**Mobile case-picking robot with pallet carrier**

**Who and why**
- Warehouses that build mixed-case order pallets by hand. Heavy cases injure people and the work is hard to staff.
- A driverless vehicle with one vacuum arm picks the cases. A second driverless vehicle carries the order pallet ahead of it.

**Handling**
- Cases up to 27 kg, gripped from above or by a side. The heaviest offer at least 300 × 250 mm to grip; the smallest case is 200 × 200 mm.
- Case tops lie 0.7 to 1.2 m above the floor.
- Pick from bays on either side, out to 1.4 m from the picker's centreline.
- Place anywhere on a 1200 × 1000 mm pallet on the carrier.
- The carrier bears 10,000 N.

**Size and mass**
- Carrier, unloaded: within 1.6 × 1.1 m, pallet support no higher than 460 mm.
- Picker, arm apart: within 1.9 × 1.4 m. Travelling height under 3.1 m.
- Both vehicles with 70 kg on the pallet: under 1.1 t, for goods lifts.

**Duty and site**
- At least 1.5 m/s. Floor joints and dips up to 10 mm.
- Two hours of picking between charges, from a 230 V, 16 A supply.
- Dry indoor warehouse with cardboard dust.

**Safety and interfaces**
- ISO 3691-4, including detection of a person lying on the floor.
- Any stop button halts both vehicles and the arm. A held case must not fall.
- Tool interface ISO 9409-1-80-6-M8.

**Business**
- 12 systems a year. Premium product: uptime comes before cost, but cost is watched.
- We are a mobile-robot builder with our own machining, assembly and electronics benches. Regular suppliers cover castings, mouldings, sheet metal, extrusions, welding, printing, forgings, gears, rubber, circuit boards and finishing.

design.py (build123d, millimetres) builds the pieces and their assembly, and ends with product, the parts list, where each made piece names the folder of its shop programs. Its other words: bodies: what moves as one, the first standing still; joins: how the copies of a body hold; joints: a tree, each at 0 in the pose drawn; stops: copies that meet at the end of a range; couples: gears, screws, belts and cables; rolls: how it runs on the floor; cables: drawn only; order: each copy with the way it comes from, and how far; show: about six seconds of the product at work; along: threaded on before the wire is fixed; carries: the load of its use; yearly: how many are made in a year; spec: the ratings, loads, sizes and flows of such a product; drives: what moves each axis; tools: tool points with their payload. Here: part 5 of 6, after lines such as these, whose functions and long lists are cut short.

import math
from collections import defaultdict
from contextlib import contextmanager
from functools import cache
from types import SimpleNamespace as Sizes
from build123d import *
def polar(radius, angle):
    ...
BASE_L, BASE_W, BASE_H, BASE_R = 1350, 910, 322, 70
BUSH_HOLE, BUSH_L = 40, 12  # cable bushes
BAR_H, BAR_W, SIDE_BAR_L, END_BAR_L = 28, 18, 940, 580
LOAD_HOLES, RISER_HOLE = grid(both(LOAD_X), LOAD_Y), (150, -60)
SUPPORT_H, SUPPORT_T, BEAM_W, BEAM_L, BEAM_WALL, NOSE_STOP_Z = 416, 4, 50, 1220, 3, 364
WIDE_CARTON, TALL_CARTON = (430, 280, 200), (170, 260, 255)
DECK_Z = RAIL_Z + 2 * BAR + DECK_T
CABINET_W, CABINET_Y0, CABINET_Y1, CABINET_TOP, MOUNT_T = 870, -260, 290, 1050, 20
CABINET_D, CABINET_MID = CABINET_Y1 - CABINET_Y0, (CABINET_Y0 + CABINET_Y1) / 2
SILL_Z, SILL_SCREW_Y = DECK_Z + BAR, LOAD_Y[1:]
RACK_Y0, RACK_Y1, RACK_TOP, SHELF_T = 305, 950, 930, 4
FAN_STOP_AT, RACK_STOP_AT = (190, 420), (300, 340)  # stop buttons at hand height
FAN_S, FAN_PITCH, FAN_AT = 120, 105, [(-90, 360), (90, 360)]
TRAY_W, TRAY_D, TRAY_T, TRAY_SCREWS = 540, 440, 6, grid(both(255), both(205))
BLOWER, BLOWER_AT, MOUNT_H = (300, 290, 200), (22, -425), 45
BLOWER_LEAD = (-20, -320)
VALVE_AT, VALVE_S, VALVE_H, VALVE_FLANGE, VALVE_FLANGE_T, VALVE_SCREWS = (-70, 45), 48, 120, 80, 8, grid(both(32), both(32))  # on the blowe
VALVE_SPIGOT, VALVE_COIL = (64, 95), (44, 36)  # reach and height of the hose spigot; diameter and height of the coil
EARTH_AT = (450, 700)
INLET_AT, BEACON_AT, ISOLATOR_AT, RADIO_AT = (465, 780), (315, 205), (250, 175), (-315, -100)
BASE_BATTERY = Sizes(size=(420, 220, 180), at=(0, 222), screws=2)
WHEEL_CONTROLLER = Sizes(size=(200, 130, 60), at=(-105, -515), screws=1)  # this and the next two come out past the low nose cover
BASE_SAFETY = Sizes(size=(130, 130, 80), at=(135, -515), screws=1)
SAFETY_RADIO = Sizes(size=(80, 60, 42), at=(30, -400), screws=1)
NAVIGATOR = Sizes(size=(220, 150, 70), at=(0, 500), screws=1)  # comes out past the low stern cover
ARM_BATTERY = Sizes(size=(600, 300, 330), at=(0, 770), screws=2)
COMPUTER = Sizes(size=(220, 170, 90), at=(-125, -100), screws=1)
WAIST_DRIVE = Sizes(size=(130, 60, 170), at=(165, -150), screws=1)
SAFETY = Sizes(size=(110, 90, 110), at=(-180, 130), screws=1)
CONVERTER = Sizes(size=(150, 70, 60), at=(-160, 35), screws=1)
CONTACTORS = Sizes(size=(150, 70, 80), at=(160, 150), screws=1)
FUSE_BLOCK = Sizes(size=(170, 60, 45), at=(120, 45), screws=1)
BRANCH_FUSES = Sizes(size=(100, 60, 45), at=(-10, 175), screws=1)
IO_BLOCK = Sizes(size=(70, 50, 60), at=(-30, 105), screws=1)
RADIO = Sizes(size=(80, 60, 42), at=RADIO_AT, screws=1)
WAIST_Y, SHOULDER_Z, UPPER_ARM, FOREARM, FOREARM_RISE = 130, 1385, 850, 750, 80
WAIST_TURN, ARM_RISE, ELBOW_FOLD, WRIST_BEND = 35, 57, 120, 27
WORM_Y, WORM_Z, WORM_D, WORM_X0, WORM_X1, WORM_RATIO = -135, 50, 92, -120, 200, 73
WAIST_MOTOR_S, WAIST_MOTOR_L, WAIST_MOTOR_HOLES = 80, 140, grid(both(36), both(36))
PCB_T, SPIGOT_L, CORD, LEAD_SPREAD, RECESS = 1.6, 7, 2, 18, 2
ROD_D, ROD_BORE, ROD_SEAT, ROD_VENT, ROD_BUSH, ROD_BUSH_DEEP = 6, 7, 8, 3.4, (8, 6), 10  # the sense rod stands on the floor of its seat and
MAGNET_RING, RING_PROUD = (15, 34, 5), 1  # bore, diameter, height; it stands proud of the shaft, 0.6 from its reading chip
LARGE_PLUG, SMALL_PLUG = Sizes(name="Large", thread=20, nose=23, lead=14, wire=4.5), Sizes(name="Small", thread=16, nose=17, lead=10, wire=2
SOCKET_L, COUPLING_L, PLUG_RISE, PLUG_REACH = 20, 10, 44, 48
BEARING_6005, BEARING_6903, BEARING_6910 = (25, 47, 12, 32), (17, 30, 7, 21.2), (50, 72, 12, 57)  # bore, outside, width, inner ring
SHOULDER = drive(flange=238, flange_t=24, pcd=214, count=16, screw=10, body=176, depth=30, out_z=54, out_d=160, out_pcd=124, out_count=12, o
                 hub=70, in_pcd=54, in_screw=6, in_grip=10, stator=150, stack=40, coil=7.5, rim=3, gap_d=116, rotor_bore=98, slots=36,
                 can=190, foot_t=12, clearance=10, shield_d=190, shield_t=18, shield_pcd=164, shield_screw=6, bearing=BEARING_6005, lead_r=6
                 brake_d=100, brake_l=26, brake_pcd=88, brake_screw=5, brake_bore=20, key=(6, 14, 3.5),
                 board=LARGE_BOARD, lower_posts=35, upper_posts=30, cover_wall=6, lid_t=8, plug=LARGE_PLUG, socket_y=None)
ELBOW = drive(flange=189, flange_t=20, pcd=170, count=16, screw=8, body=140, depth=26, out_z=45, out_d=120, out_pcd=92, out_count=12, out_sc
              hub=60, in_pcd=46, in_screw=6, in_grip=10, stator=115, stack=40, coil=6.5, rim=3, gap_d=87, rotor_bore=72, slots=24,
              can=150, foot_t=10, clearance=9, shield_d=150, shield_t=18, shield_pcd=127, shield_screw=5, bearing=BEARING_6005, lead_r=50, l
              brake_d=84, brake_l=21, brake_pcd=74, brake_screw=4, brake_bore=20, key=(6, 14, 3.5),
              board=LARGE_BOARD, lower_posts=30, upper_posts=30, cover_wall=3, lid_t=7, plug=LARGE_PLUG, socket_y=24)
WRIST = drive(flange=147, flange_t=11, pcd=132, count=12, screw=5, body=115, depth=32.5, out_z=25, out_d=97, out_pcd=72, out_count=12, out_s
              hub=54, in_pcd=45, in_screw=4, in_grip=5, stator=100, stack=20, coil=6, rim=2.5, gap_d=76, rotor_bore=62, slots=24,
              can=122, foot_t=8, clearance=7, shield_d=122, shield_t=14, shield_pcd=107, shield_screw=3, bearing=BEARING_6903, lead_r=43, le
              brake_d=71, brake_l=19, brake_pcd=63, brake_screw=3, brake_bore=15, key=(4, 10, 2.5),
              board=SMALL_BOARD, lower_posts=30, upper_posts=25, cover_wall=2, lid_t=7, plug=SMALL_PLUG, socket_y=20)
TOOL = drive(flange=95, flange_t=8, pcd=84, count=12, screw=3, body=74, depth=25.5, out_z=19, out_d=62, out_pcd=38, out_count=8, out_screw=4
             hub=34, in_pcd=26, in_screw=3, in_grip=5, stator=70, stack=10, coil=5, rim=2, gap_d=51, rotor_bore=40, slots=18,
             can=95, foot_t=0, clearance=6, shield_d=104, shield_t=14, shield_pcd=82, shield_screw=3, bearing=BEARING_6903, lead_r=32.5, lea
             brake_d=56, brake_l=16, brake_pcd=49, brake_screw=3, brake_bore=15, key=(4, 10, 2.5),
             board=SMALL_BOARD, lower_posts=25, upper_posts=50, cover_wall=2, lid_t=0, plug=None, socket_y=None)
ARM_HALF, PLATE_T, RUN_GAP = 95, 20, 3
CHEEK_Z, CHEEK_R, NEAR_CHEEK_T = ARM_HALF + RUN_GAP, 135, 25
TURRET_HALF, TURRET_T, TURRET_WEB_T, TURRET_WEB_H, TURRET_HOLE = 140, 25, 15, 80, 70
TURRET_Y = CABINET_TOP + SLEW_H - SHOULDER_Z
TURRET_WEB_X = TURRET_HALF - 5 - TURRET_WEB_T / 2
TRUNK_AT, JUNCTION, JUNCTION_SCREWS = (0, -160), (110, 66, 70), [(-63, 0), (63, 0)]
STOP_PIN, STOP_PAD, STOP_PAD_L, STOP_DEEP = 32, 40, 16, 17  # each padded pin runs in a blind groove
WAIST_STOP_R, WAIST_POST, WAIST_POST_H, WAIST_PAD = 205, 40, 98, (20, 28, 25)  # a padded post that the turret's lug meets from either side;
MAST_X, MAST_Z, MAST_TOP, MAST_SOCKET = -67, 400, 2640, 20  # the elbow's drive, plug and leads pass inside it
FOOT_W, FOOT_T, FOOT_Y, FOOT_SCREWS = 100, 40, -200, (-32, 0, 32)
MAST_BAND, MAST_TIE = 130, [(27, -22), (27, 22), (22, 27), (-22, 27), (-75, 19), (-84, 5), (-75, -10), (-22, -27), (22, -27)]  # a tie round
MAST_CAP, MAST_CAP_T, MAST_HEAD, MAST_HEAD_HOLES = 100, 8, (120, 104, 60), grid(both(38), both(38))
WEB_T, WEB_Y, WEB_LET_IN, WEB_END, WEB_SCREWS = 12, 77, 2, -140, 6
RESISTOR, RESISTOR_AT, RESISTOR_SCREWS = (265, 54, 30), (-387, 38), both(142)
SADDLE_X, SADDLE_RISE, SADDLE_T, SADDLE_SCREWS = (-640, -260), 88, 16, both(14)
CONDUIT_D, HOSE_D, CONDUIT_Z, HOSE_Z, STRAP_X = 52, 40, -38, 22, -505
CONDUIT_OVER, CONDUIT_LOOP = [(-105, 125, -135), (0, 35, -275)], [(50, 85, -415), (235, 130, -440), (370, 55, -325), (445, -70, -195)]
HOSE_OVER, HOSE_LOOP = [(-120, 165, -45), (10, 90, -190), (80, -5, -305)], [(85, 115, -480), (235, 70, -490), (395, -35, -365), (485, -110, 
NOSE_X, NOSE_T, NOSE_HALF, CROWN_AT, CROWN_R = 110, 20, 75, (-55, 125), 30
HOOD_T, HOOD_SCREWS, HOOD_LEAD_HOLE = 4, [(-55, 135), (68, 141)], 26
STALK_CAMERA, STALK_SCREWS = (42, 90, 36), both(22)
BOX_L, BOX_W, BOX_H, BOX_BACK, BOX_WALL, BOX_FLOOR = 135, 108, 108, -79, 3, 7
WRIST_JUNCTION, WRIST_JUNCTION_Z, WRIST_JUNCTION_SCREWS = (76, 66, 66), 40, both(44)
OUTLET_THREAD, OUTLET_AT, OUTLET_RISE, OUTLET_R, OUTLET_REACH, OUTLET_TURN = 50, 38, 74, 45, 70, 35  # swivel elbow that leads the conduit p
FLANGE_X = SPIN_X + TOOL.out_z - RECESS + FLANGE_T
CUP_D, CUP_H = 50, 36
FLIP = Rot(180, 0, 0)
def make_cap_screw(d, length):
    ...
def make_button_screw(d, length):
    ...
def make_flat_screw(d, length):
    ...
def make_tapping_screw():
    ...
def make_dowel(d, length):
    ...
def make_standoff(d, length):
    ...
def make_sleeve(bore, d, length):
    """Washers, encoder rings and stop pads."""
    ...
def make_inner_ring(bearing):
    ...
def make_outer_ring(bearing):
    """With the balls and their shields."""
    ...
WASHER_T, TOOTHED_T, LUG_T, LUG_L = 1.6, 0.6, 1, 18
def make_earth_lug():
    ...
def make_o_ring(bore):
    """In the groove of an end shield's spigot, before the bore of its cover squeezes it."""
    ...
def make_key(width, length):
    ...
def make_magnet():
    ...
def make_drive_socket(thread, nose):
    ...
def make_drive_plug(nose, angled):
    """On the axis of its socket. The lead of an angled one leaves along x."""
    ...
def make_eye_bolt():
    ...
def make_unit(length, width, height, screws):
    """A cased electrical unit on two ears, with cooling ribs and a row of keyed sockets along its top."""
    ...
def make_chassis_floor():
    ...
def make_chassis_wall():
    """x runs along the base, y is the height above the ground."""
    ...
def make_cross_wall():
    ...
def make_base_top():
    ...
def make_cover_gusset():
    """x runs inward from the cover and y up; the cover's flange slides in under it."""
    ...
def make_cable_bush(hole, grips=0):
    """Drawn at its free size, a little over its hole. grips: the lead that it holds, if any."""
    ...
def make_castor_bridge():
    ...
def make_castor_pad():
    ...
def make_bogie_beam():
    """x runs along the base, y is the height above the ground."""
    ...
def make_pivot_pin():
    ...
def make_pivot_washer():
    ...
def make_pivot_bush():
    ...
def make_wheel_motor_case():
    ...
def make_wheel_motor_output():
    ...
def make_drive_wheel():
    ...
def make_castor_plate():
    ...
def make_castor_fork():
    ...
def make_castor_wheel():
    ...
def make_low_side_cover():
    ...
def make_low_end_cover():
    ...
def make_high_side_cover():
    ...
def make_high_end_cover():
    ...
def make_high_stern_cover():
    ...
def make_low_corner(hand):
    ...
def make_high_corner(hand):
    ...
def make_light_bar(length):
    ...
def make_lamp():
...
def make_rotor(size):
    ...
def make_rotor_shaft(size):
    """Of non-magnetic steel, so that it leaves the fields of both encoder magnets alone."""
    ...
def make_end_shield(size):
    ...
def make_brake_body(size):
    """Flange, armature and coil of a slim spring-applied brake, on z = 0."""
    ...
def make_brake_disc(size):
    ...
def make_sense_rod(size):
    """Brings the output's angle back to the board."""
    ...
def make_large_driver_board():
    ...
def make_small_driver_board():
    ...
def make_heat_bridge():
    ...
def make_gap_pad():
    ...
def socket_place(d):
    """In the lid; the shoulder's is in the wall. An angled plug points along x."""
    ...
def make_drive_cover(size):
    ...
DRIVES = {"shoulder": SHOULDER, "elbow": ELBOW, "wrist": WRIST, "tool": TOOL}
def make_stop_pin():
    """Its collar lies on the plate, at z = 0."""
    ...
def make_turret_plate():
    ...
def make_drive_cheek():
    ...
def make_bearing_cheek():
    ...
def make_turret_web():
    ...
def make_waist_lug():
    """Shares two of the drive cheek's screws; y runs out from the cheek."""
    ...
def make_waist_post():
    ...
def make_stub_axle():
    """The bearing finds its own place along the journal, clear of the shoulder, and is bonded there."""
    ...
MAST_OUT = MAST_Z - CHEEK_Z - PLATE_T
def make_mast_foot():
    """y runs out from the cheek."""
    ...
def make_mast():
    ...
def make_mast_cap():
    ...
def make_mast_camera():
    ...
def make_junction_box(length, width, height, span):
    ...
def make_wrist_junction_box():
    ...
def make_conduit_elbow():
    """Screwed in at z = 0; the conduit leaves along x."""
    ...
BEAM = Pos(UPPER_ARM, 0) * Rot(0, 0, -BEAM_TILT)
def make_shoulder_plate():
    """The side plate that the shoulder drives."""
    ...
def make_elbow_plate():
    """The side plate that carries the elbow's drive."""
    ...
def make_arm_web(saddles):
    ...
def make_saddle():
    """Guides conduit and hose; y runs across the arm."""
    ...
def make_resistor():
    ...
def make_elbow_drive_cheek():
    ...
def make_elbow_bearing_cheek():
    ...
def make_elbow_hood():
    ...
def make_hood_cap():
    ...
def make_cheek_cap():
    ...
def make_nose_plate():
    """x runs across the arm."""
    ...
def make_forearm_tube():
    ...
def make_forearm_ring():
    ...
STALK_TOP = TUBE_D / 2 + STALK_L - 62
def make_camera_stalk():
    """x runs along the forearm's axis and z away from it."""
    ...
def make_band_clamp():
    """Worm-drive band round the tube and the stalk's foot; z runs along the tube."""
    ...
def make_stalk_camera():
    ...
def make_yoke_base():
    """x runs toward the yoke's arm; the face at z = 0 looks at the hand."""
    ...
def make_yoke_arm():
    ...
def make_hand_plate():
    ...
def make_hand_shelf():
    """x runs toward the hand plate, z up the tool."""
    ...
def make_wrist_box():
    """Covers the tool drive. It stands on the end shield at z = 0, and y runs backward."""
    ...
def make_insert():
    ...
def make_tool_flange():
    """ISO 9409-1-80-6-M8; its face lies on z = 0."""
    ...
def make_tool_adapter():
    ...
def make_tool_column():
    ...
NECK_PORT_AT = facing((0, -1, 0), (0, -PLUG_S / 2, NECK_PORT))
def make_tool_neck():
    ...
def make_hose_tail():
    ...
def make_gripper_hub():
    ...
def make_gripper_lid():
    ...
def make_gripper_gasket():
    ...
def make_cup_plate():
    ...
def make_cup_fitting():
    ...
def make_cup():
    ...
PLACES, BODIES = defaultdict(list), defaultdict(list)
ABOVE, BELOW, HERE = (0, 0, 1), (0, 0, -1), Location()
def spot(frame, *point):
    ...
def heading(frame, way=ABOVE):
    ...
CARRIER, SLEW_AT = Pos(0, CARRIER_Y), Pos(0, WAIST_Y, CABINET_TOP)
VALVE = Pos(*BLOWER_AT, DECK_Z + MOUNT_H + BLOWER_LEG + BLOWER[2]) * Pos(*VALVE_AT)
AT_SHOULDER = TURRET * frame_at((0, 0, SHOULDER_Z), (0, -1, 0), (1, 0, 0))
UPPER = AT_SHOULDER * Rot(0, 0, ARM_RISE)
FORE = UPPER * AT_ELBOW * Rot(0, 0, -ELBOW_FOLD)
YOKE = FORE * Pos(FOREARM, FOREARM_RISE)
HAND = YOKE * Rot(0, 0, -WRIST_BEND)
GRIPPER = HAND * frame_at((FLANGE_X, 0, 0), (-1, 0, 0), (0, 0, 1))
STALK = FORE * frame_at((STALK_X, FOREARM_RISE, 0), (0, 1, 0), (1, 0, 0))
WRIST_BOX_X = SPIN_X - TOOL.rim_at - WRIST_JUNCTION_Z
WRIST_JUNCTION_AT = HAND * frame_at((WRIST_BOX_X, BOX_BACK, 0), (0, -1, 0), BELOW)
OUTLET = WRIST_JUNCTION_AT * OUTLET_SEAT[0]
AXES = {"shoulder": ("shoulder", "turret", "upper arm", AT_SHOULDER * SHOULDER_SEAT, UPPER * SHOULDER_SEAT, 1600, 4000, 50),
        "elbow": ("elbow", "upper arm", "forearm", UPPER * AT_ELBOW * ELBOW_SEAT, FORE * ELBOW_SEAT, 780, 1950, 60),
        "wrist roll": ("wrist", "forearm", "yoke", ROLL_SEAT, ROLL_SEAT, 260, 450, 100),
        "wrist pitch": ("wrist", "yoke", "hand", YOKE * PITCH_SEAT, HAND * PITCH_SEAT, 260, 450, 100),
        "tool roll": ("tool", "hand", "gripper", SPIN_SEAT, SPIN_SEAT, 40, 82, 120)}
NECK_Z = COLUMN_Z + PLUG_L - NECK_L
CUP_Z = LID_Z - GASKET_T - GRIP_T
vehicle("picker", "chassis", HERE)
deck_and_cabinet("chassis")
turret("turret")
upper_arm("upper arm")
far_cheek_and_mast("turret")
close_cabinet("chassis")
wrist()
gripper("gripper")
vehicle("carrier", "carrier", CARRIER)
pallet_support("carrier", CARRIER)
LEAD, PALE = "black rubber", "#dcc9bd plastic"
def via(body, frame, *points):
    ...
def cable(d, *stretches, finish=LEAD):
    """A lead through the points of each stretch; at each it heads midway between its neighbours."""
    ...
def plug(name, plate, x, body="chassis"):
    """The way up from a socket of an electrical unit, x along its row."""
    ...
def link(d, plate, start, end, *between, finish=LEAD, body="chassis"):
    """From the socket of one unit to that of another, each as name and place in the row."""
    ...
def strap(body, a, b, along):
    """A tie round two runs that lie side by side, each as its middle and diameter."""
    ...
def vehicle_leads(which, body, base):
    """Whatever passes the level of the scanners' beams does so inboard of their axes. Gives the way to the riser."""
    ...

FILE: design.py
def cabinet_leads(from_base):
    deck, tray, top = Pos(0, 0, DECK_Z), Pos(0, CABINET_MID, DECK_Z + TRAY_T), Pos(0, 0, CABINET_TOP)
    computer, servo, safety, converter, contactors = "Vision computer", "Waist servo drive", "Safety controller", "Converter", "Contactors"
    fuses, branches, outputs = "Fuse block", "Branch fuses", "Output block"
    gap, under_top, red, yellow = SILL_Z + REAR_WAYS[0][1], CABINET_TOP - MOUNT_T, "orange rubber", "yellow rubber"

    def run(*points):
        return via("chassis", HERE, *points)

    def down_riser(dx, dy):
        return run(*[(RISER_HOLE[0] + dx, RISER_HOLE[1] + dy, DECK_Z + z) for z in (45, 10, -25)])

    def trunk(d, start, x, y, finish):
        """Up the middle of the waist, where it twists, and through the drive cheek into the junction box."""
        cable(d, start, via("chassis", AT_SHOULDER, *[(x, CABINET_TOP - SHOULDER_Z + rise, y) for rise in (-90, -10)]),
              via("turret", AT_SHOULDER, (x, TURRET_Y + 15, y), (x, TRUNK_AT[1] + y - 16, y - 18), *[(x, TRUNK_AT[1] + y, z) for z in (-65, -CHEEK_Z - NEAR_CHEEK_T)]), finish=finish)

    cable(8, from_base, run((*RISER_HOLE, DECK_Z + 60), (60, 20, 640), (-110, 105, 650)), plug(safety, tray, 40)[::-1], finish=yellow)
    cable(12, plug("Arm battery", deck, 40), run((40, 570, 850), (35, 420, 640), *[(30, CABINET_Y1 + out, gap) for out in (40, 0, -35)], (75, 210, 680), (210, 185, 880), (*ISOLATOR_AT, under_top - 40), (*ISOLATOR_AT, under_top)), finish=red)
    cable(12, run((ISOLATOR_AT[0], ISOLATOR_AT[1] - 6, under_top), (250, 165, 960), (200, 60, 650)), plug(fuses, tray, 60)[::-1], finish=red)
    cable(12, plug("Arm battery", deck, -40), run((-40, 570, 850), (-35, 420, 640), *[(-30, CABINET_Y1 + out, gap) for out in (40, 0, -35)], (10, 215, 615), (75, 80, 600)), plug(fuses, tray, -20)[::-1])
    for x, finish in ((0, red), (15, LEAD)):
        link(12, tray, (fuses, 30 + x), (contactors, 40 + x), run((175 + x, 90, 610)), finish=finish)
        link(12, tray, (contactors, -10 - x), (branches, 23 + x), run((85, 160, 625 - x)), finish=finish)
    link(6, tray, (fuses, -60), (converter, 50), run((-20, 38, 590)), finish=red)
    link(5, tray, (fuses, -45), (safety, 30), run((-30, 70, 630), (-120, 105, 630)), finish=red)
    link(12, tray, (branches, 8), (servo, 0), run((50, 80, 700), (150, -100, 730)), finish=red)
    link(5, tray, (converter, -20), (computer, -60), run((-182, -60, 630)), finish="blue rubber")
    link(5, tray, (converter, -50), (safety, -30), run((-210, 65, 630)), finish="blue rubber")
    link(5, tray, (converter, 30), (outputs, -20), run((-90, 70, 590)), finish="blue rubber")
    link(5, tray, (safety, 20), (contactors, -50), run((-30, 125, 660)), finish=yellow)
    link(5, tray, (safety, 10), (servo, -25), run((-60, 20, 720), (110, -130, 715)), finish=yellow)
    link(5, tray, (computer, 80), (servo, -40), run((30, -157, 700)), finish="grey rubber")
    link(5, tray, (computer, 60), (outputs, -8), run((-55, -30, 630)), finish="grey rubber")
    link(5, tray, (computer, -20), (safety, -15), run((-165, -20, 660)), finish="grey rubber")
    cable(12, plug(servo, tray, -10), run((80, -120, 760), (-240, 50, 900), (*MOTOR_LEAD_AT, under_top - 20), (*MOTOR_LEAD_AT, CABINET_TOP + 10), (-298, 30, 1098), (WORM_X0 - WAIST_MOTOR_L, WAIST_Y + WORM_Y, CABINET_TOP + WORM_Z)))
    cable(5, plug(computer, tray, -90), run((-280, 0, 800), (-307, 67, under_top - 20), (-307, 67, CABINET_TOP + 15), (-318, 0, 1125), (-315, -90, 1125)), plug("Radio", top, 0)[::-1])
    cable(4, plug(safety, tray, 0), run((-60, 230, 800), (*BEACON_AT, under_top - 60), (*BEACON_AT, under_top)))
    for x, z in FAN_AT:
        y = CABINET_MID - x
        cable(3, plug(converter, tray, -35), run((-330, y, SILL_Z + z - 110), (-CABINET_W / 2 + 12, y, SILL_Z + z - 80), (-CABINET_W / 2 + 12, y, SILL_Z + z - FAN_S / 2)))
    cable(5, plug(safety, tray, -45), run((-280, -40, 780), *[(out - CABINET_W / 2, CABINET_MID - FAN_STOP_AT[0], SILL_Z + FAN_STOP_AT[1]) for out in (75, 38)]), finish=yellow)
    cable(5, plug(safety, tray, -38), run((-180, 180, 640), (-70, 235, gap + 10), *[(-39, CABINET_Y1 + out, gap + 5) for out in (-15, 25)], (-120, 480, 760),
                                          *[(-RACK_STOP_AT[0], RACK_Y1 - out, SILL_Z + RACK_STOP_AT[1]) for out in (130, 38)]), finish=yellow)

    cable(8, plug(fuses, tray, 0), run((110, 10, 575), (136, -50, 555)), down_riser(-10, -2), run((140, -85, 380), (120, -150, 340), (0, -250, 380), (*BLOWER_LEAD, DECK_Z - 20), (*BLOWER_LEAD, DECK_Z + MOUNT_H + BLOWER_LEG)))
    cable(5, plug(outputs, tray, 8), run((40, 30, 590), (140, -60, 560)), down_riser(-2, -10), run((150, -90, 375), (135, -150, 345), (20, -240, 385), *[(BLOWER_LEAD[0], BLOWER_LEAD[1] + 9, DECK_Z + z) for z in (-20, 10)],
                                                                                             (-25, -280, DECK_Z + 35), (-30, -271, 540), (-40, -271, 720)), via("chassis", VALVE, (0, 70, VALVE_H), (0, VALVE_COIL[0] / 2, VALVE_H + 18)))
    cable(5, plug(outputs, tray, 20), run((55, 40, 585), (152, -45, 560)), down_riser(9, -5), run((200, -30, 400), (400, 90, 385), (485, 115, 348), (532, 100, 372), (529, -45, 460), (480, -150, DECK_Z + 4), (440, -278, DECK_Z + 4), (330, -300, DECK_Z + 4),
                                                                                             (200, -325, DECK_Z + 12), (165, -330, DECK_Z + 40), (160, -330, DECK_Z + MOUNT_H + BLOWER_LEG)))
    cable(8, run((INLET_AT[0] - 27, INLET_AT[1], DECK_Z + 100), (400, 770, 580), (345, 680, 780), (270, 634, 850)), plug("Arm battery", deck, 250)[::-1])
    cable(3, run((INLET_AT[0], INLET_AT[1] - 52, DECK_Z + 100), (467, 712, DECK_Z + 85), (478, 700, DECK_Z + 30), (EARTH_AT[0] + LUG_L - 2, EARTH_AT[1], DECK_Z + LUG_T)), finish="green rubber")  # earth
    cable(5, run((INLET_AT[0] + 27, INLET_AT[1] - 35, DECK_Z + 30), (520, 715, DECK_Z + 18), (532, 690, 430), (524, 670, 355), (470, 660, 340), (260, 650, 340), (170, 540, 340), (165, 430, 341), (160, 130, 341), (156, 20, 345), (156, -45, 400)),
          down_riser(4, 10)[::-1], run((130, -30, 570), (50, 40, 655), (-105, 112, 665)), plug(safety, tray, 48)[::-1])  # plug-in interlock

    trunk(11, plug(branches, tray, -38), -7, -5, red)
    trunk(11, plug(branches, tray, -23), 7, -5, LEAD)
    trunk(7, plug(safety, tray, -8) + run((-90, 120, 780)), -5, 7, yellow)
    trunk(9, plug(computer, tray, 20) + run((-60, 0, 760)), 5, 7, "grey rubber")
    cable(8, plug(computer, tray, 40), run((-50, -10, 760)), via("chassis", AT_SHOULDER, *[(0, CABINET_TOP - SHOULDER_Z + rise, 19) for rise in (-90, -10)]),
          via("turret", AT_SHOULDER, (-2, TURRET_Y + 25, 19), (-40, -175, 16), (-TURRET_WEB_X, -170, 10), (-180, -160, 70), (-170, -130, 210), (MAST_X - JUNCTION[1] / 2, -125, CHEEK_Z + PLATE_T + MAST_OUT / 2)), finish="grey rubber")


def drive_leads(joint):
    """From the board's terminals to the winding, the brake and the socket. Gives the way that leaves the plug."""
    size, fixed, _, at, *_ = AXES[joint]
    d, board = DRIVES[size], DRIVES[size].board
    top, bend, lug_z = at * Pos(0, 0, -d.board_at - PCB_T) * FLIP, 3 * d.wire, 9

    def run(*points):
        return via(fixed, top, *points)

    for k, hole, colour in zip((-1, 0, 1), d.lead_holes, ("brown rubber", LEAD, "grey rubber")):
        x, y = k * board.column, board.phase_y + board.lug
        cable(d.wire, run((x, board.phase_y, lug_z), (x, y, lug_z), (x, y + 0.7 * bend, lug_z - 0.3 * bend), (x, y + bend, lug_z - bend)),
              via(fixed, at, *[(*hole, -z) for z in (d.brake_at + 2, d.shield_at, d.stack_at + d.stack + d.coil)]), finish=colour)
    angle = math.degrees(math.atan2(board.brake[1], board.brake[0]))
    cable(2, run((*board.brake, 8), *[(*polar(board.d / 2 + out, angle), z) for out, z in ((-2, 14), (3, 6), (3, -6))]), via(fixed, at, (*polar(d.brake_d / 2, -angle), 5 - d.brake_at - d.brake_l)))

    if d.plug:
        socket, wire = at * socket_place(d), d.plug.wire
        inside, way = via(fixed, socket, (0, 0, -7)), [(PLUG_REACH, 0, PLUG_RISE), (PLUG_REACH + 25, 0, PLUG_RISE)] if d.plug is LARGE_PLUG else [(0, 0, PLUG_RISE + d.plug.nose / 2 + z) for z in (0, 12)]
    else:
        inside, wire = via(fixed, WRIST_JUNCTION_AT, (0, 0, 0), (0, 0, -25)), d.wire
    (x, y), side_way = board.power, d is SHOULDER
    for side, colour in ((-1, "red rubber"), (1, LEAD)):
        lug = (side * x - board.lug, y - 5, lug_z + 2) if side_way else (side * (x - board.lug), y, lug_z + 1)
        cable(wire, inside, run((-45, -36, 15)) if side_way and side > 0 else [], run(lug, (side * x, y, lug_z)), finish=colour)
    cable(3, inside, run((-45, -41, 17)) if side_way else [], run((board.bus[0] - 8 * side_way, board.bus[1] + 6 * (not side_way), 17), (*board.bus, 8)), finish="yellow rubber")
    return via(fixed, socket, *way) if d.plug else None


def arm_leads():
    beam, box = UPPER * BEAM, (*TRUNK_AT, -CHEEK_Z - NEAR_CHEEK_T - JUNCTION[2] / 2)
    saddle, under_box = WEB_Y + WEB_T / 2 + SADDLE_RISE, (WRIST_BOX_X + WRIST_JUNCTION[1] / 2, BOX_BACK - WRIST_JUNCTION[2] / 2)
    shoulder, elbow, roll, pitch, _ = [drive_leads(joint) for joint in AXES]
    cable(LARGE_PLUG.lead, shoulder, via("turret", AT_SHOULDER, (-140, -100, -290), (-65, -160, -250), (-30, box[1], box[2] - JUNCTION[2] / 2)))

    # Conduit and hose slide in the saddles, and hang beside the forearm with the slack that a straight elbow and a turned wrist take up
    conduit = via("turret", AT_SHOULDER, (-JUNCTION[0] / 2, box[1], box[2]), (-150, -140, -162), (-245, -22, -165), (-216, 115, -140))
    conduit += via("upper arm", beam, *[(x, saddle, CONDUIT_Z) for x in SADDLE_X], *CONDUIT_OVER) + via("forearm", FORE, *CONDUIT_LOOP)
    cable(CONDUIT_D, conduit, via("hand", OUTLET, (OUTLET_REACH + 90, 0, OUTLET_RISE + 8), (OUTLET_REACH, 0, OUTLET_RISE)))
    hose = via("chassis", VALVE, *[(VALVE_SPIGOT[0] + out, 0, VALVE_SPIGOT[1]) for out in (0, 50)]) + via("chassis", HERE, (200, -370, 822), (415, -350, 727), (585, -250, 653), (661, -100, 709), (655, 0, 905), (587, 80, 1081))
    over_turret, at_hand = via("turret", HERE, (467, 170, 1273), (312, 250, 1436)), via("hand", HAND, (30, -250, -170), (200, -245, -70))
    hose += over_turret + via("upper arm", beam, *[(x, saddle, HOSE_Z) for x in SADDLE_X], *HOSE_OVER) + via("forearm", FORE, *HOSE_LOOP)
    cable(HOSE_D, hose, at_hand, via("gripper", GRIPPER * Pos(0, 0, NECK_Z) * NECK_PORT_AT[0], (0, 0, 110), (0, 0, 40)), finish=PALE)
    strap("turret", ((conduit[2][1] + conduit[3][1]) / 2, CONDUIT_D), (over_turret[-1][1], HOSE_D), (conduit[3][1] - conduit[2][1]).normalized())
    strap("upper arm", *[(Vector(spot(beam, STRAP_X, saddle, z)), d) for z, d in ((CONDUIT_Z, CONDUIT_D), (HOSE_Z, HOSE_D))], Vector(heading(beam, (1, 0, 0))))
    strap("forearm", (conduit[-1][1], CONDUIT_D), (hose[-1][1], HOSE_D), (hose[-1][1] - hose[-2][1]).normalized())

    branch = (-190, saddle, CONDUIT_Z + CONDUIT_D / 2)
    cable(LARGE_PLUG.lead, elbow, via("upper arm", beam, (-20, 150, 290), (-100, 205, 160), (-160, 205, 50), branch))
    cable(SMALL_PLUG.lead, via("upper arm", beam, branch, (-120, 215, 80), (20, 170, 220), (140, 80, 290), (185, -30, 310), (170, -115, 280), (110, -125, 215), (125, -50, 165), (175, 50, 130)),
          via("forearm", FORE, (-175, FOREARM_RISE, 70), (-135, FOREARM_RISE, 10), (-90, FOREARM_RISE, 0), (-60, FOREARM_RISE, 0), (NOSE_X, FOREARM_RISE, 0)), roll[::-1])
    cable(SMALL_PLUG.lead, pitch, via("yoke", YOKE, (0, -70, 345), (40, -200, 220)), via("hand", HAND, (150, -260, 70), (130, -140, 20), (*under_box, 15)))
    cable(6, via("hand", HAND, (*under_box, -15), (130, -130, -30), (255, -175, -20), (245, -290, -40), (130, -320, -110)), at_hand[:1], finish="#c8d4e8 plastic")  # vacuum switch
    cable(7, via("upper arm", beam, (RESISTOR_AT[0] + RESISTOR[0] / 2, RESISTOR_AT[1] + 18, -ARM_HALF - 12), (-215, 80, -115), (-195, 140, -90), (-190, 160, -66)))
    cable(5, via("forearm", STALK, (-STALK_CAMERA[0] / 2, 0, STALK_TOP + 18), (-50, 0, STALK_TOP - 10), (-45, 0, 130), (-75, 40, 85), (-60, 130, 30)), conduit[-2:-1])

    head = MAST_TOP - SHOULDER_Z
    cable(28, via("turret", AT_SHOULDER * Pos(MAST_X, 0, MAST_Z), (-10, FOOT_Y + FOOT_T + JUNCTION[2], -MAST_OUT / 2), (-70, 100, -60), (-160, 510, 0), (-122, 892, 5), (-55, 1180, 5), (-45, head, 0)))
    cable(6, via("turret", AT_SHOULDER * Pos(MAST_X, head, MAST_Z), (-50, -50, 0), (-105, -45, -20), (-125, -5, -30), (-95, 30, -20), (-MAST_HEAD[0] / 2, 35, 0)))
    cable(4, via("turret", AT_SHOULDER * Pos(MAST_X, head - MAST_BAND, MAST_Z), *[(x, 0, z) for x, z in MAST_TIE + MAST_TIE[:1]]))


cabinet_leads(vehicle_leads("picker", "chassis", HERE))
cable(5, vehicle_leads("carrier", "carrier", CARRIER), via("carrier", CARRIER, (150, -110, NOSE_STOP_Z), (70, -560, NOSE_STOP_Z), (45, -620, NOSE_STOP_Z), (0, 42 - BASE_L / 2, NOSE_STOP_Z)))
cable(5, via("carrier", CARRIER, (0, 42 - BASE_L / 2, NOSE_STOP_Z + 6), (-45, -620, 378), (-70, -560, 385), (-70, 560, 385), (-45, 620, 378), (0, BASE_L / 2 - 42, NOSE_STOP_Z)))
arm_leads()


def reach(turn, radius, height, spin=0):
    x, y, fore = radius, height + FLANGE_X - CUP_Z + CUP_H - SHOULDER_Z, math.hypot(FOREARM, FOREARM_RISE)
    bend = math.acos((x**2 + y**2 - UPPER_ARM**2 - fore**2) / (2 * UPPER_ARM * fore))
    rise = math.degrees(math.atan2(y, x) + math.atan2(fore * math.sin(bend), UPPER_ARM + fore * math.cos(bend)))
    fold = math.degrees(bend + math.atan2(FOREARM_RISE, FOREARM))
    values = {"waist": turn, "shoulder": rise - ARM_RISE, "elbow": fold - ELBOW_FOLD, "wrist pitch": 90 + rise - fold - WRIST_BEND, "tool roll": spin}
    return {joint: round(value, 1) for joint, value in values.items()}


if __name__ == "__main__":
    assembly = Compound(children=[
        *[at * make_chassis_floor() for at in PLACES["Chassis floor"]],  # Chassis floor
        *[at * make_chassis_wall() for at in PLACES["Chassis wall"]],  # Chassis wall
        *[at * make_cross_wall() for at in PLACES["Cross wall"]],  # Cross wall
        *[at * make_cover_gusset() for at in PLACES["Cover gusset"]],  # Cover gusset
        *[at * make_cable_bush(BUSH_HOLE) for at in PLACES["Cable bush"]],  # Cable bush
        *[at * make_castor_bridge() for at in PLACES["Castor bridge"]],  # Castor bridge
        *[at * make_castor_plate() for at in PLACES["Castor plate"]],  # Castor plate
        *[at * make_castor_fork() for at in PLACES["Castor fork"]],  # Castor fork
        *[at * make_castor_wheel() for at in PLACES["Castor wheel"]],  # Castor wheel
        *[at * make_pivot_pin() for at in PLACES["Pivot pin"]],  # Pivot pin
        *[at * make_pivot_washer() for at in PLACES["Pivot washer"]],  # Pivot washer
        *[at * make_bogie_beam() for at in PLACES["Bogie beam"]],  # Bogie beam
        *[at * make_pivot_bush() for at in PLACES["Pivot bush"]],  # Pivot bush
        *[at * make_wheel_motor_case() for at in PLACES["Wheel motor"]],  # Wheel motor
        *[at * make_wheel_motor_output() for at in PLACES["Wheel motor flange"]],  # Wheel motor flange
        *[at * make_drive_wheel() for at in PLACES["Drive wheel"]],  # Drive wheel
        *[at * make_castor_pad() for at in PLACES["Castor pad"]],  # Castor pad
        *[at * make_unit(*BASE_BATTERY.size, BASE_BATTERY.screws) for at in PLACES["Base battery"]],  # Base battery
        *[at * make_unit(*WHEEL_CONTROLLER.size, WHEEL_CONTROLLER.screws) for at in PLACES["Wheel controller"]],  # Wheel controller
        *[at * make_unit(*BASE_SAFETY.size, BASE_SAFETY.screws) for at in PLACES["Base safety controller"]],  # Base safety controller
        *[at * make_unit(*SAFETY_RADIO.size, SAFETY_RADIO.screws) for at in PLACES["Safety radio"]],  # Safety radio
        *[at * make_unit(*NAVIGATOR.size, NAVIGATOR.screws) for at in PLACES["Navigation computer"]],  # Navigation computer
        *[at * make_low_side_cover() for at in PLACES["Low side cover"]],  # Low side cover
        *[at * make_low_end_cover() for at in PLACES["Low end cover"]],  # Low end cover
        *[at * make_window_unit() for at in PLACES["Depth camera bar"]],  # Depth camera bar
        *[at * make_window_unit() for at in PLACES["Charging contacts"]],  # Charging contacts
        *[at * make_low_corner(1) for at in PLACES["Low right corner"]],  # Low right corner
        *[at * make_low_corner(-1) for at in PLACES["Low left corner"]],  # Low left corner
        *[at * make_light_bar(SIDE_BAR_L) for at in PLACES["Side light bar"]],  # Side light bar
        *[at * make_light_bar(END_BAR_L) for at in PLACES["End light bar"]],  # End light bar
        *[at * make_base_top() for at in PLACES["Base top"]],  # Base top
        *[at * make_high_side_cover() for at in PLACES["High side cover"]],  # High side cover
        *[at * make_high_end_cover() for at in PLACES["High end cover"]],  # High end cover
        *[at * make_high_stern_cover() for at in PLACES["High stern cover"]],  # High stern cover
        *[at * make_lamp() for at in PLACES["Lamp"]],  # Lamp
        *[at * make_stop_body(40) for at in PLACES["Stop button"]],  # Stop button
        *[at * make_stop_head() for at in PLACES["Stop button head"]],  # Stop button head
        *[at * make_stop_nut() for at in PLACES["Stop nut"]],  # Stop nut
        *[at * make_high_corner(1) for at in PLACES["High right corner"]],  # High right corner
        *[at * make_high_corner(-1) for at in PLACES["High left corner"]],  # High left corner
        *[at * make_scanner_block() for at in PLACES["Scanner block"]],  # Scanner block
        *[at * make_scanner() for at in PLACES["Scanner"]],  # Scanner
        *[at * make_riser() for at in PLACES["Riser"]],  # Riser
        *[at * make_cross_rail() for at in PLACES["Cross rail"]],  # Cross rail
        *[at * make_deck_rail() for at in PLACES["Deck rail"]],  # Deck rail
        *[at * make_rail_cap() for at in PLACES["Rail cap"]],  # Rail cap
        *[at * make_blower() for at in PLACES["Blower"]],  # Blower
        *[at * make_release_valve() for at in PLACES["Release valve"]],  # Release valve
        *[at * make_blower_grille() for at in PLACES["Blower silencer"]],  # Blower silencer
        *[at * make_rubber_mount() for at in PLACES["Rubber mount"]],  # Rubber mount
        *[at * make_deck_plate() for at in PLACES["Deck plate"]],  # Deck plate
        *[at * make_electronics_tray() for at in PLACES["Electronics tray"]],  # Electronics tray
        *[at * make_unit(*COMPUTER.size, COMPUTER.screws) for at in PLACES["Vision computer"]],  # Vision computer
        *[at * make_unit(*WAIST_DRIVE.size, WAIST_DRIVE.screws) for at in PLACES["Waist servo drive"]],  # Waist servo drive
        *[at * make_unit(*SAFETY.size, SAFETY.screws) for at in PLACES["Safety controller"]],  # Safety controller
        *[at * make_unit(*CONVERTER.size, CONVERTER.screws) for at in PLACES["Converter"]],  # Converter
        *[at * make_unit(*CONTACTORS.size, CONTACTORS.screws) for at in PLACES["Contactors"]],  # Contactors
        *[at * make_unit(*FUSE_BLOCK.size, FUSE_BLOCK.screws) for at in PLACES["Fuse block"]],  # Fuse block
        *[at * make_unit(*BRANCH_FUSES.size, BRANCH_FUSES.screws) for at in PLACES["Branch fuses"]],  # Branch fuses
        *[at * make_unit(*IO_BLOCK.size, IO_BLOCK.screws) for at in PLACES["Output block"]],  # Output block
        *[at * make_unit(*ARM_BATTERY.size, ARM_BATTERY.screws) for at in PLACES["Arm battery"]],  # Arm battery
        *[at * make_inlet() for at in PLACES["Charging inlet"]],  # Charging inlet
        *[at * make_earth_lug() for at in PLACES["Earth lug"]],  # Earth lug
        *[at * make_sleeve(5.3, 10, TOOTHED_T) for at in PLACES["Toothed washer"]],  # Toothed washer
        *[at * make_sill() for at in PLACES["Sill"]],  # Sill
        *[at * make_post() for at in PLACES["Post"]],  # Post
        *[at * make_brace() for at in PLACES["Brace"]],  # Brace
        *[at * make_rear_panel() for at in PLACES["Rear panel"]],  # Rear panel
        *[at * make_rack_post() for at in PLACES["Rack post"]],  # Rack post
        *[at * make_rack_rail() for at in PLACES["Rack rail"]],  # Rack rail
        *[at * make_rack_shelf() for at in PLACES["Rack shelf"]],  # Rack shelf
        *[at * make_rack_panel() for at in PLACES["Rack panel"]],  # Rack panel
        *[at * make_mounting_plate() for at in PLACES["Mounting plate"]],  # Mounting plate
        *[at * make_cable_bush(TURRET_HOLE) for at in PLACES["Trunk bush"]],  # Trunk bush
        *[at * make_front_rail() for at in PLACES["Front rail"]],  # Front rail
        *[at * make_side_rail() for at in PLACES["Side rail"]],  # Side rail
        *[at * make_slew_housing() for at in PLACES["Slew housing"]],  # Slew housing
        *[at * make_slew_ring() for at in PLACES["Slew ring"]],  # Slew ring
        *[at * make_slew_worm() for at in PLACES["Slew worm"]],  # Slew worm
        *[at * make_waist_motor_case() for at in PLACES["Waist motor"]],  # Waist motor
        *[at * make_waist_motor_shaft() for at in PLACES["Waist motor shaft"]],  # Waist motor shaft
        *[at * make_eye_bolt() for at in PLACES["Eye bolt"]],  # Eye bolt
        *[at * make_beacon_base() for at in PLACES["Beacon"]],  # Beacon
        *[at * make_beacon_lens() for at in PLACES["Beacon lens"]],  # Beacon lens
        *[at * make_isolator() for at in PLACES["Isolator"]],  # Isolator
        *[at * make_unit(*RADIO.size, RADIO.screws) for at in PLACES["Radio"]],  # Radio
        *[at * make_front_panel() for at in PLACES["Front panel"]],  # Front panel
        *[at * make_window_panel() for at in PLACES["Window panel"]],  # Window panel
        *[at * make_panel_latch() for at in PLACES["Panel latch"]],  # Panel latch
        *[at * make_sleeve(6.4, 12, WASHER_T) for at in PLACES["Washer"]],  # Washer
        *[at * make_fan_panel() for at in PLACES["Fan panel"]],  # Fan panel
        *[at * make_fan_filter() for at in PLACES["Fan filter"]],  # Fan filter
        *[at * make_fan() for at in PLACES["Fan"]],  # Fan
        *[at * make_turret_plate() for at in PLACES["Turret plate"]],  # Turret plate
        *[at * make_drive_cheek() for at in PLACES["Drive cheek"]],  # Drive cheek
        *[at * make_turret_web() for at in PLACES["Turret web"]],  # Turret web
        *[at * make_waist_lug() for at in PLACES["Waist lug"]],  # Waist lug
        *[at * make_waist_post() for at in PLACES["Waist post"]],  # Waist post
        *[at * make_sleeve(*WAIST_PAD) for at in PLACES["Waist pad"]],  # Waist pad
        *[at * make_reducer_housing("shoulder") for at in PLACES["Shoulder reducer"]],  # Shoulder reducer
        *[at * make_reducer_output("shoulder") for at in PLACES["Shoulder reducer output"]],  # Shoulder reducer output
        *[at * make_reducer_input("shoulder") for at in PLACES["Shoulder reducer input"]],  # Shoulder reducer input
        *[at * make_motor_housing("shoulder") for at in PLACES["Shoulder motor housing"]],  # Shoulder motor housing
        *[at * make_stator("shoulder") for at in PLACES["Shoulder stator"]],  # Shoulder stator
        *[at * make_rotor_shaft("shoulder") for at in PLACES["Shoulder rotor shaft"]],  # Shoulder rotor shaft
        *[at * make_rotor("shoulder") for at in PLACES["Shoulder rotor"]],  # Shoulder rotor
        *[at * make_end_shield("shoulder") for at in PLACES["Shoulder end shield"]],  # Shoulder end shield
        *[at * make_inner_ring(BEARING_6005) for at in PLACES["Bearing 6005 inner ring"]],  # Bearing 6005 inner ring
        *[at * make_outer_ring(BEARING_6005) for at in PLACES["Bearing 6005 outer ring"]],  # Bearing 6005 outer ring
        *[at * make_key(6, 14) for at in PLACES["Key 6x14"]],  # Key 6x14
        *[at * make_brake_body("shoulder") for at in PLACES["Shoulder brake"]],  # Shoulder brake
        *[at * make_brake_disc("shoulder") for at in PLACES["Shoulder brake disc"]],  # Shoulder brake disc
        *[at * make_sleeve(*MAGNET_RING) for at in PLACES["Encoder ring"]],  # Encoder ring
        *[at * make_sleeve(ROD_D + 0.06, *ROD_BUSH) for at in PLACES["Rod bush"]],  # Rod bush
        *[at * make_large_driver_board() for at in PLACES["Large driver board"]],  # Large driver board
        *[at * make_o_ring(SHOULDER.shield_d - 2 * SHOULDER.cover_wall) for at in PLACES["Shoulder seal"]],  # Shoulder seal
        *[at * make_drive_cover("shoulder") for at in PLACES["Shoulder cover"]],  # Shoulder cover
        *[at * make_heat_bridge() for at in PLACES["Heat bridge"]],  # Heat bridge
        *[at * make_gap_pad() for at in PLACES["Gap pad"]],  # Gap pad
        *[at * make_drive_socket(LARGE_PLUG.thread, LARGE_PLUG.nose) for at in PLACES["Large socket"]],  # Large socket
        *[at * make_drive_plug(LARGE_PLUG.nose, True) for at in PLACES["Large plug"]],  # Large plug
        *[at * make_drive_socket(SMALL_PLUG.thread, SMALL_PLUG.nose) for at in PLACES["Small socket"]],  # Small socket
        *[at * make_drive_plug(SMALL_PLUG.nose, False) for at in PLACES["Small plug"]],  # Small plug
        *[at * make_junction_box(*JUNCTION, JUNCTION_SCREWS[1][0]) for at in PLACES["Junction box"]],  # Junction box
        *[at * make_junction_box(*JUNCTION, JUNCTION_SCREWS[1][0]) for at in PLACES["Mast junction box"]],  # Mast junction box
        *[at * make_shoulder_plate() for at in PLACES["Shoulder plate"]],  # Shoulder plate
        *[at * make_arm_web(True) for at in PLACES["Top web"]],  # Top web
        *[at * make_saddle() for at in PLACES["Saddle"]],  # Saddle
        *[at * make_tapping_screw() for at in PLACES["Tapping screw"]],  # Tapping screw
        *[at * make_arm_web(False) for at in PLACES["Bottom web"]],  # Bottom web
        *[at * make_resistor() for at in PLACES["Braking resistor"]],  # Braking resistor
        *[at * make_sense_rod("shoulder") for at in PLACES["Shoulder sense rod"]],  # Shoulder sense rod
        *[at * make_magnet() for at in PLACES["Encoder magnet"]],  # Encoder magnet
        *[at * make_elbow_plate() for at in PLACES["Elbow plate"]],  # Elbow plate
        *[at * make_inner_ring(BEARING_6910) for at in PLACES["Bearing 6910 inner ring"]],  # Bearing 6910 inner ring
        *[at * make_outer_ring(BEARING_6910) for at in PLACES["Bearing 6910 outer ring"]],  # Bearing 6910 outer ring
        *[at * make_stop_pin() for at in PLACES["Stop pin"]],  # Stop pin
        *[at * make_sleeve(STOP_PIN, STOP_PAD, STOP_PAD_L) for at in PLACES["Stop pad"]],  # Stop pad
        *[at * make_reducer_housing("elbow") for at in PLACES["Elbow reducer"]],  # Elbow reducer
        *[at * make_reducer_output("elbow") for at in PLACES["Elbow reducer output"]],  # Elbow reducer output
        *[at * make_reducer_input("elbow") for at in PLACES["Elbow reducer input"]],  # Elbow reducer input
        *[at * make_motor_housing("elbow") for at in PLACES["Elbow motor housing"]],  # Elbow motor housing
        *[at * make_stator("elbow") for at in PLACES["Elbow stator"]],  # Elbow stator
        *[at * make_rotor_shaft("elbow") for at in PLACES["Elbow rotor shaft"]],  # Elbow rotor shaft
        *[at * make_rotor("elbow") for at in PLACES["Elbow rotor"]],  # Elbow rotor
        *[at * make_end_shield("elbow") for at in PLACES["Elbow end shield"]],  # Elbow end shield
        *[at * make_brake_body("elbow") for at in PLACES["Elbow brake"]],  # Elbow brake
        *[at * make_brake_disc("elbow") for at in PLACES["Elbow brake disc"]],  # Elbow brake disc
        *[at * make_o_ring(ELBOW.shield_d - 2 * ELBOW.cover_wall) for at in PLACES["Elbow seal"]],  # Elbow seal
        *[at * make_drive_cover("elbow") for at in PLACES["Elbow cover"]],  # Elbow cover

        *[at * make_elbow_drive_cheek() for at in PLACES["Elbow drive cheek"]],  # Elbow drive cheek
        *[at * make_sense_rod("elbow") for at in PLACES["Elbow sense rod"]],  # Elbow sense rod
        *[at * make_elbow_hood() for at in PLACES["Elbow hood"]],  # Elbow hood
        *[at * make_cable_bush(HOOD_LEAD_HOLE, SMALL_PLUG.lead) for at in PLACES["Split grommet"]],  # Split grommet
        *[at * make_hood_cap() for at in PLACES["Hood cap"]],  # Hood cap
        *[at * make_elbow_bearing_cheek() for at in PLACES["Elbow bearing cheek"]],  # Elbow bearing cheek
        *[at * make_cheek_cap() for at in PLACES["Cheek cap"]],  # Cheek cap
        *[at * make_nose_plate() for at in PLACES["Nose plate"]],  # Nose plate
        *[at * make_forearm_tube() for at in PLACES["Forearm tube"]],  # Forearm tube
        *[at * make_forearm_ring() for at in PLACES["Forearm ring"]],  # Forearm ring
        *[at * make_stub_axle() for at in PLACES["Stub axle"]],  # Stub axle
        *[at * make_bearing_cheek() for at in PLACES["Bearing cheek"]],  # Bearing cheek
        *[at * make_mast_foot() for at in PLACES["Mast foot"]],  # Mast foot
        *[at * make_mast() for at in PLACES["Mast"]],  # Mast
        *[at * make_mast_cap() for at in PLACES["Mast cap"]],  # Mast cap
        *[at * make_mast_camera() for at in PLACES["Mast camera"]],  # Mast camera
        *[at * make_reducer_housing("wrist") for at in PLACES["Wrist reducer"]],  # Wrist reducer
        *[at * make_reducer_output("wrist") for at in PLACES["Wrist reducer output"]],  # Wrist reducer output
        *[at * make_reducer_input("wrist") for at in PLACES["Wrist reducer input"]],  # Wrist reducer input
        *[at * make_motor_housing("wrist") for at in PLACES["Wrist motor housing"]],  # Wrist motor housing
        *[at * make_stator("wrist") for at in PLACES["Wrist stator"]],  # Wrist stator
        *[at * make_rotor_shaft("wrist") for at in PLACES["Wrist rotor shaft"]],  # Wrist rotor shaft
        *[at * make_rotor("wrist") for at in PLACES["Wrist rotor"]],  # Wrist rotor
        *[at * make_end_shield("wrist") for at in PLACES["Wrist end shield"]],  # Wrist end shield
        *[at * make_inner_ring(BEARING_6903) for at in PLACES["Bearing 6903 inner ring"]],  # Bearing 6903 inner ring
        *[at * make_outer_ring(BEARING_6903) for at in PLACES["Bearing 6903 outer ring"]],  # Bearing 6903 outer ring
        *[at * make_key(4, 10) for at in PLACES["Key 4x10"]],  # Key 4x10
        *[at * make_brake_body("wrist") for at in PLACES["Wrist brake"]],  # Wrist brake
        *[at * make_brake_disc("wrist") for at in PLACES["Wrist brake disc"]],  # Wrist brake disc
        *[at * make_small_driver_board() for at in PLACES["Small driver board"]],  # Small driver board
        *[at * make_o_ring(WRIST.shield_d - 2 * WRIST.cover_wall) for at in PLACES["Wrist seal"]],  # Wrist seal
        *[at * make_drive_cover("wrist") for at in PLACES["Wrist cover"]],  # Wrist cover
        *[at * make_yoke_base() for at in PLACES["Yoke base"]],  # Yoke base
        *[at * make_sense_rod("wrist") for at in PLACES["Wrist sense rod"]],  # Wrist sense rod
        *[at * make_yoke_arm() for at in PLACES["Yoke arm"]],  # Yoke arm
        *[at * make_hand_plate() for at in PLACES["Hand plate"]],  # Hand plate
        *[at * make_hand_shelf() for at in PLACES["Hand shelf"]],  # Hand shelf
        *[at * make_reducer_housing("tool") for at in PLACES["Tool reducer"]],  # Tool reducer
        *[at * make_reducer_output("tool") for at in PLACES["Tool reducer output"]],  # Tool reducer output
        *[at * make_reducer_input("tool") for at in PLACES["Tool reducer input"]],  # Tool reducer input
        *[at * make_motor_housing("tool") for at in PLACES["Tool motor housing"]],  # Tool motor housing
        *[at * make_stator("tool") for at in PLACES["Tool stator"]],  # Tool stator
        *[at * make_rotor_shaft("tool") for at in PLACES["Tool rotor shaft"]],  # Tool rotor shaft
        *[at * make_rotor("tool") for at in PLACES["Tool rotor"]],  # Tool rotor
        *[at * make_end_shield("tool") for at in PLACES["Tool end shield"]],  # Tool end shield
        *[at * make_brake_body("tool") for at in PLACES["Tool brake"]],  # Tool brake
        *[at * make_brake_disc("tool") for at in PLACES["Tool brake disc"]],  # Tool brake disc
        *[at * make_o_ring(TOOL.shield_d - 2 * TOOL.cover_wall) for at in PLACES["Tool seal"]],  # Tool seal
        *[at * make_wrist_box() for at in PLACES["Wrist box"]],  # Wrist box
        *[at * make_insert() for at in PLACES["Insert"]],  # Insert
        *[at * make_wrist_junction_box() for at in PLACES["Wrist junction box"]],  # Wrist junction box
        *[at * make_conduit_elbow() for at in PLACES["Conduit elbow"]],  # Conduit elbow
        *[at * make_tool_flange() for at in PLACES["Tool flange"]],  # Tool flange
        *[at * make_sense_rod("tool") for at in PLACES["Tool sense rod"]],  # Tool sense rod
        *[at * make_camera_stalk() for at in PLACES["Camera stalk"]],  # Camera stalk
        *[at * make_stalk_camera() for at in PLACES["Stalk camera"]],  # Stalk camera
        *[at * make_band_clamp() for at in PLACES["Band clamp"]],  # Band clamp
        *[at * make_tool_adapter() for at in PLACES["Tool adapter"]],  # Tool adapter
        *[at * make_tool_neck() for at in PLACES["Tool neck"]],  # Tool neck
        *[at * make_hose_tail() for at in PLACES["Hose tail"]],  # Hose tail
        *[at * make_gripper_hub() for at in PLACES["Gripper hub"]],  # Gripper hub
        *[at * make_gripper_lid() for at in PLACES["Gripper lid"]],  # Gripper lid
        *[at * make_gripper_gasket() for at in PLACES["Gripper gasket"]],  # Gripper gasket
        *[at * make_cup_plate() for at in PLACES["Cup plate"]],  # Cup plate
        *[at * make_cup_fitting() for at in PLACES["Cup fitting"]],  # Cup fitting
        *[at * make_cup() for at in PLACES["Suction cup"]],  # Suction cup
        *[at * make_tool_column() for at in PLACES["Tool column"]],  # Tool column
        *[at * make_low_side_cover() for at in PLACES["Carrier low side cover"]],  # Carrier low side cover
        *[at * make_low_end_cover() for at in PLACES["Carrier low end cover"]],  # Carrier low end cover
        *[at * make_low_corner(1) for at in PLACES["Carrier low right corner"]],  # Carrier low right corner
        *[at * make_low_corner(-1) for at in PLACES["Carrier low left corner"]],  # Carrier low left corner
        *[at * make_high_side_cover() for at in PLACES["Carrier high side cover"]],  # Carrier high side cover
        *[at * make_high_end_cover() for at in PLACES["Carrier high end cover"]],  # Carrier high end cover
        *[at * make_high_stern_cover() for at in PLACES["Carrier high stern cover"]],  # Carrier high stern cover
        *[at * make_high_corner(1) for at in PLACES["Carrier high right corner"]],  # Carrier high right corner
        *[at * make_high_corner(-1) for at in PLACES["Carrier high left corner"]],  # Carrier high left corner
        *[at * make_support_plate() for at in PLACES["Support plate"]],  # Support plate
        *[at * make_support_beam() for at in PLACES["Support beam"]],  # Support beam
        *[at * make_support_skirt() for at in PLACES["Support skirt"]],  # Support skirt
        *[at * make_stop_body(60) for at in PLACES["Nose stop"]],  # Nose stop
        *[at * make_stop_head() for at in PLACES["Nose stop head"]],  # Nose stop head
        *[at * make_stop_body(60) for at in PLACES["Cabinet stop"]],  # Cabinet stop
        *[at * make_stop_head() for at in PLACES["Cabinet stop head"]],  # Cabinet stop head
        *[at * make_key_switch() for at in PLACES["Brake release"]],  # Brake release
        *[at * make_pallet() for at in PLACES["Pallet"]],  # Pallet
        *[at * make_carton(*WIDE_CARTON) for at in PLACES["Wide carton"]],  # Wide carton
        *[at * make_carton(*TALL_CARTON) for at in PLACES["Tall carton"]],  # Tall carton
        *[at * make_button_screw(4, 12) for at in PLACES["Button screw M4x12"]],  # Button screw M4x12
        *[at * make_button_screw(5, 10) for at in PLACES["Button screw M5x10"]],  # Button screw M5x10
        *[at * make_button_screw(6, 12) for at in PLACES["Button screw M6x12"]],  # Button screw M6x12
        *[at * make_button_screw(6, 30) for at in PLACES["Button screw M6x30"]],  # Button screw M6x30
        *[at * make_button_screw(8, 35) for at in PLACES["Button screw M8x35"]],  # Button screw M8x35
        *[at * make_button_screw(10, 70) for at in PLACES["Button screw M10x70"]],  # Button screw M10x70
        *[at * make_cap_screw(3, 10) for at in PLACES["Cap screw M3x10"]],  # Cap screw M3x10
        *[at * make_cap_screw(3, 20) for at in PLACES["Cap screw M3x20"]],  # Cap screw M3x20
        *[at * make_cap_screw(3, 25) for at in PLACES["Cap screw M3x25"]],  # Cap screw M3x25
        *[at * make_cap_screw(3, 30) for at in PLACES["Cap screw M3x30"]],  # Cap screw M3x30
        *[at * make_cap_screw(4, 12) for at in PLACES["Cap screw M4x12"]],  # Cap screw M4x12
        *[at * make_cap_screw(4, 30) for at in PLACES["Cap screw M4x30"]],  # Cap screw M4x30
        *[at * make_cap_screw(5, 8) for at in PLACES["Cap screw M5x8"]],  # Cap screw M5x8
        *[at * make_cap_screw(5, 10) for at in PLACES["Cap screw M5x10"]],  # Cap screw M5x10
        *[at * make_cap_screw(5, 12) for at in PLACES["Cap screw M5x12"]],  # Cap screw M5x12
        *[at * make_cap_screw(5, 16) for at in PLACES["Cap screw M5x16"]],  # Cap screw M5x16
        *[at * make_cap_screw(5, 20) for at in PLACES["Cap screw M5x20"]],  # Cap screw M5x20
        *[at * make_cap_screw(5, 25) for at in PLACES["Cap screw M5x25"]],  # Cap screw M5x25
        *[at * make_cap_screw(5, 30) for at in PLACES["Cap screw M5x30"]],  # Cap screw M5x30
        *[at * make_cap_screw(5, 35) for at in PLACES["Cap screw M5x35"]],  # Cap screw M5x35
        *[at * make_cap_screw(6, 16) for at in PLACES["Cap screw M6x16"]],  # Cap screw M6x16
        *[at * make_cap_screw(6, 20) for at in PLACES["Cap screw M6x20"]],  # Cap screw M6x20
        *[at * make_cap_screw(6, 25) for at in PLACES["Cap screw M6x25"]],  # Cap screw M6x25
        *[at * make_cap_screw(6, 55) for at in PLACES["Cap screw M6x55"]],  # Cap screw M6x55
        *[at * make_cap_screw(8, 16) for at in PLACES["Cap screw M8x16"]],  # Cap screw M8x16
        *[at * make_cap_screw(8, 20) for at in PLACES["Cap screw M8x20"]],  # Cap screw M8x20
        *[at * make_cap_screw(8, 25) for at in PLACES["Cap screw M8x25"]],  # Cap screw M8x25
        *[at * make_cap_screw(8, 35) for at in PLACES["Cap screw M8x35"]],  # Cap screw M8x35
        *[at * make_cap_screw(8, 40) for at in PLACES["Cap screw M8x40"]],  # Cap screw M8x40
        *[at * make_cap_screw(8, 45) for at in PLACES["Cap screw M8x45"]],  # Cap screw M8x45
        *[at * make_cap_screw(8, 55) for at in PLACES["Cap screw M8x55"]],  # Cap screw M8x55
        *[at * make_cap_screw(8, 70) for at in PLACES["Cap screw M8x70"]],  # Cap screw M8x70
        *[at * make_cap_screw(10, 12) for at in PLACES["Cap screw M10x12"]],  # Cap screw M10x12
        *[at * make_cap_screw(10, 16) for at in PLACES["Cap screw M10x16"]],  # Cap screw M10x16
        *[at * make_cap_screw(10, 20) for at in PLACES["Cap screw M10x20"]],  # Cap screw M10x20
        *[at * make_cap_screw(10, 30) for at in PLACES["Cap screw M10x30"]],  # Cap screw M10x30
        *[at * make_cap_screw(10, 35) for at in PLACES["Cap screw M10x35"]],  # Cap screw M10x35
        *[at * make_cap_screw(10, 40) for at in PLACES["Cap screw M10x40"]],  # Cap screw M10x40
        *[at * make_cap_screw(10, 55) for at in PLACES["Cap screw M10x55"]],  # Cap screw M10x55
        *[at * make_cap_screw(10, 60) for at in PLACES["Cap screw M10x60"]],  # Cap screw M10x60
        *[at * make_cap_screw(10, 160) for at in PLACES["Cap screw M10x160"]],  # Cap screw M10x160
        *[at * make_cap_screw(12, 40) for at in PLACES["Cap screw M12x40"]],  # Cap screw M12x40
        *[at * make_cap_screw(12, 45) for at in PLACES["Cap screw M12x45"]],  # Cap screw M12x45
        *[at * make_dowel(6, 20) for at in PLACES["Dowel 6x20"]],  # Dowel 6x20
        *[at * make_dowel(8, 16) for at in PLACES["Dowel 8x16"]],  # Dowel 8x16
        *[at * make_dowel(8, 20) for at in PLACES["Dowel 8x20"]],  # Dowel 8x20
        *[at * make_dowel(8, 24) for at in PLACES["Dowel 8x24"]],  # Dowel 8x24
        *[at * make_dowel(8, 30) for at in PLACES["Dowel 8x30"]],  # Dowel 8x30
        *[at * make_dowel(20, 60) for at in PLACES["Dowel 20x60"]],  # Dowel 20x60
        *[at * make_flat_screw(6, 16) for at in PLACES["Flat screw M6x16"]],  # Flat screw M6x16
        *[at * make_flat_screw(6, 20) for at in PLACES["Flat screw M6x20"]],  # Flat screw M6x20
        *[at * make_flat_screw(6, 30) for at in PLACES["Flat screw M6x30"]],  # Flat screw M6x30
        *[at * make_flat_screw(6, 50) for at in PLACES["Flat screw M6x50"]],  # Flat screw M6x50
        *[at * make_flat_screw(8, 50) for at in PLACES["Flat screw M8x50"]],  # Flat screw M8x50
        *[at * make_flat_screw(10, 30) for at in PLACES["Flat screw M10x30"]],  # Flat screw M10x30
        *[at * make_flat_screw(10, 40) for at in PLACES["Flat screw M10x40"]],  # Flat screw M10x40
        *[at * make_standoff(3, 25) for at in PLACES["Standoff M3x25"]],  # Standoff M3x25
        *[at * make_standoff(3, 30) for at in PLACES["Standoff M3x30"]],  # Standoff M3x30
        *[at * make_standoff(3, 50) for at in PLACES["Standoff M3x50"]],  # Standoff M3x50
        *[at * make_standoff(4, 30) for at in PLACES["Standoff M4x30"]],  # Standoff M4x30
        *[at * make_standoff(4, 35) for at in PLACES["Standoff M4x35"]],  # Standoff M4x35
    ])

product = {
    "name": "Mobile case-picking robot with its pallet carrier",
    "yearly": 12,
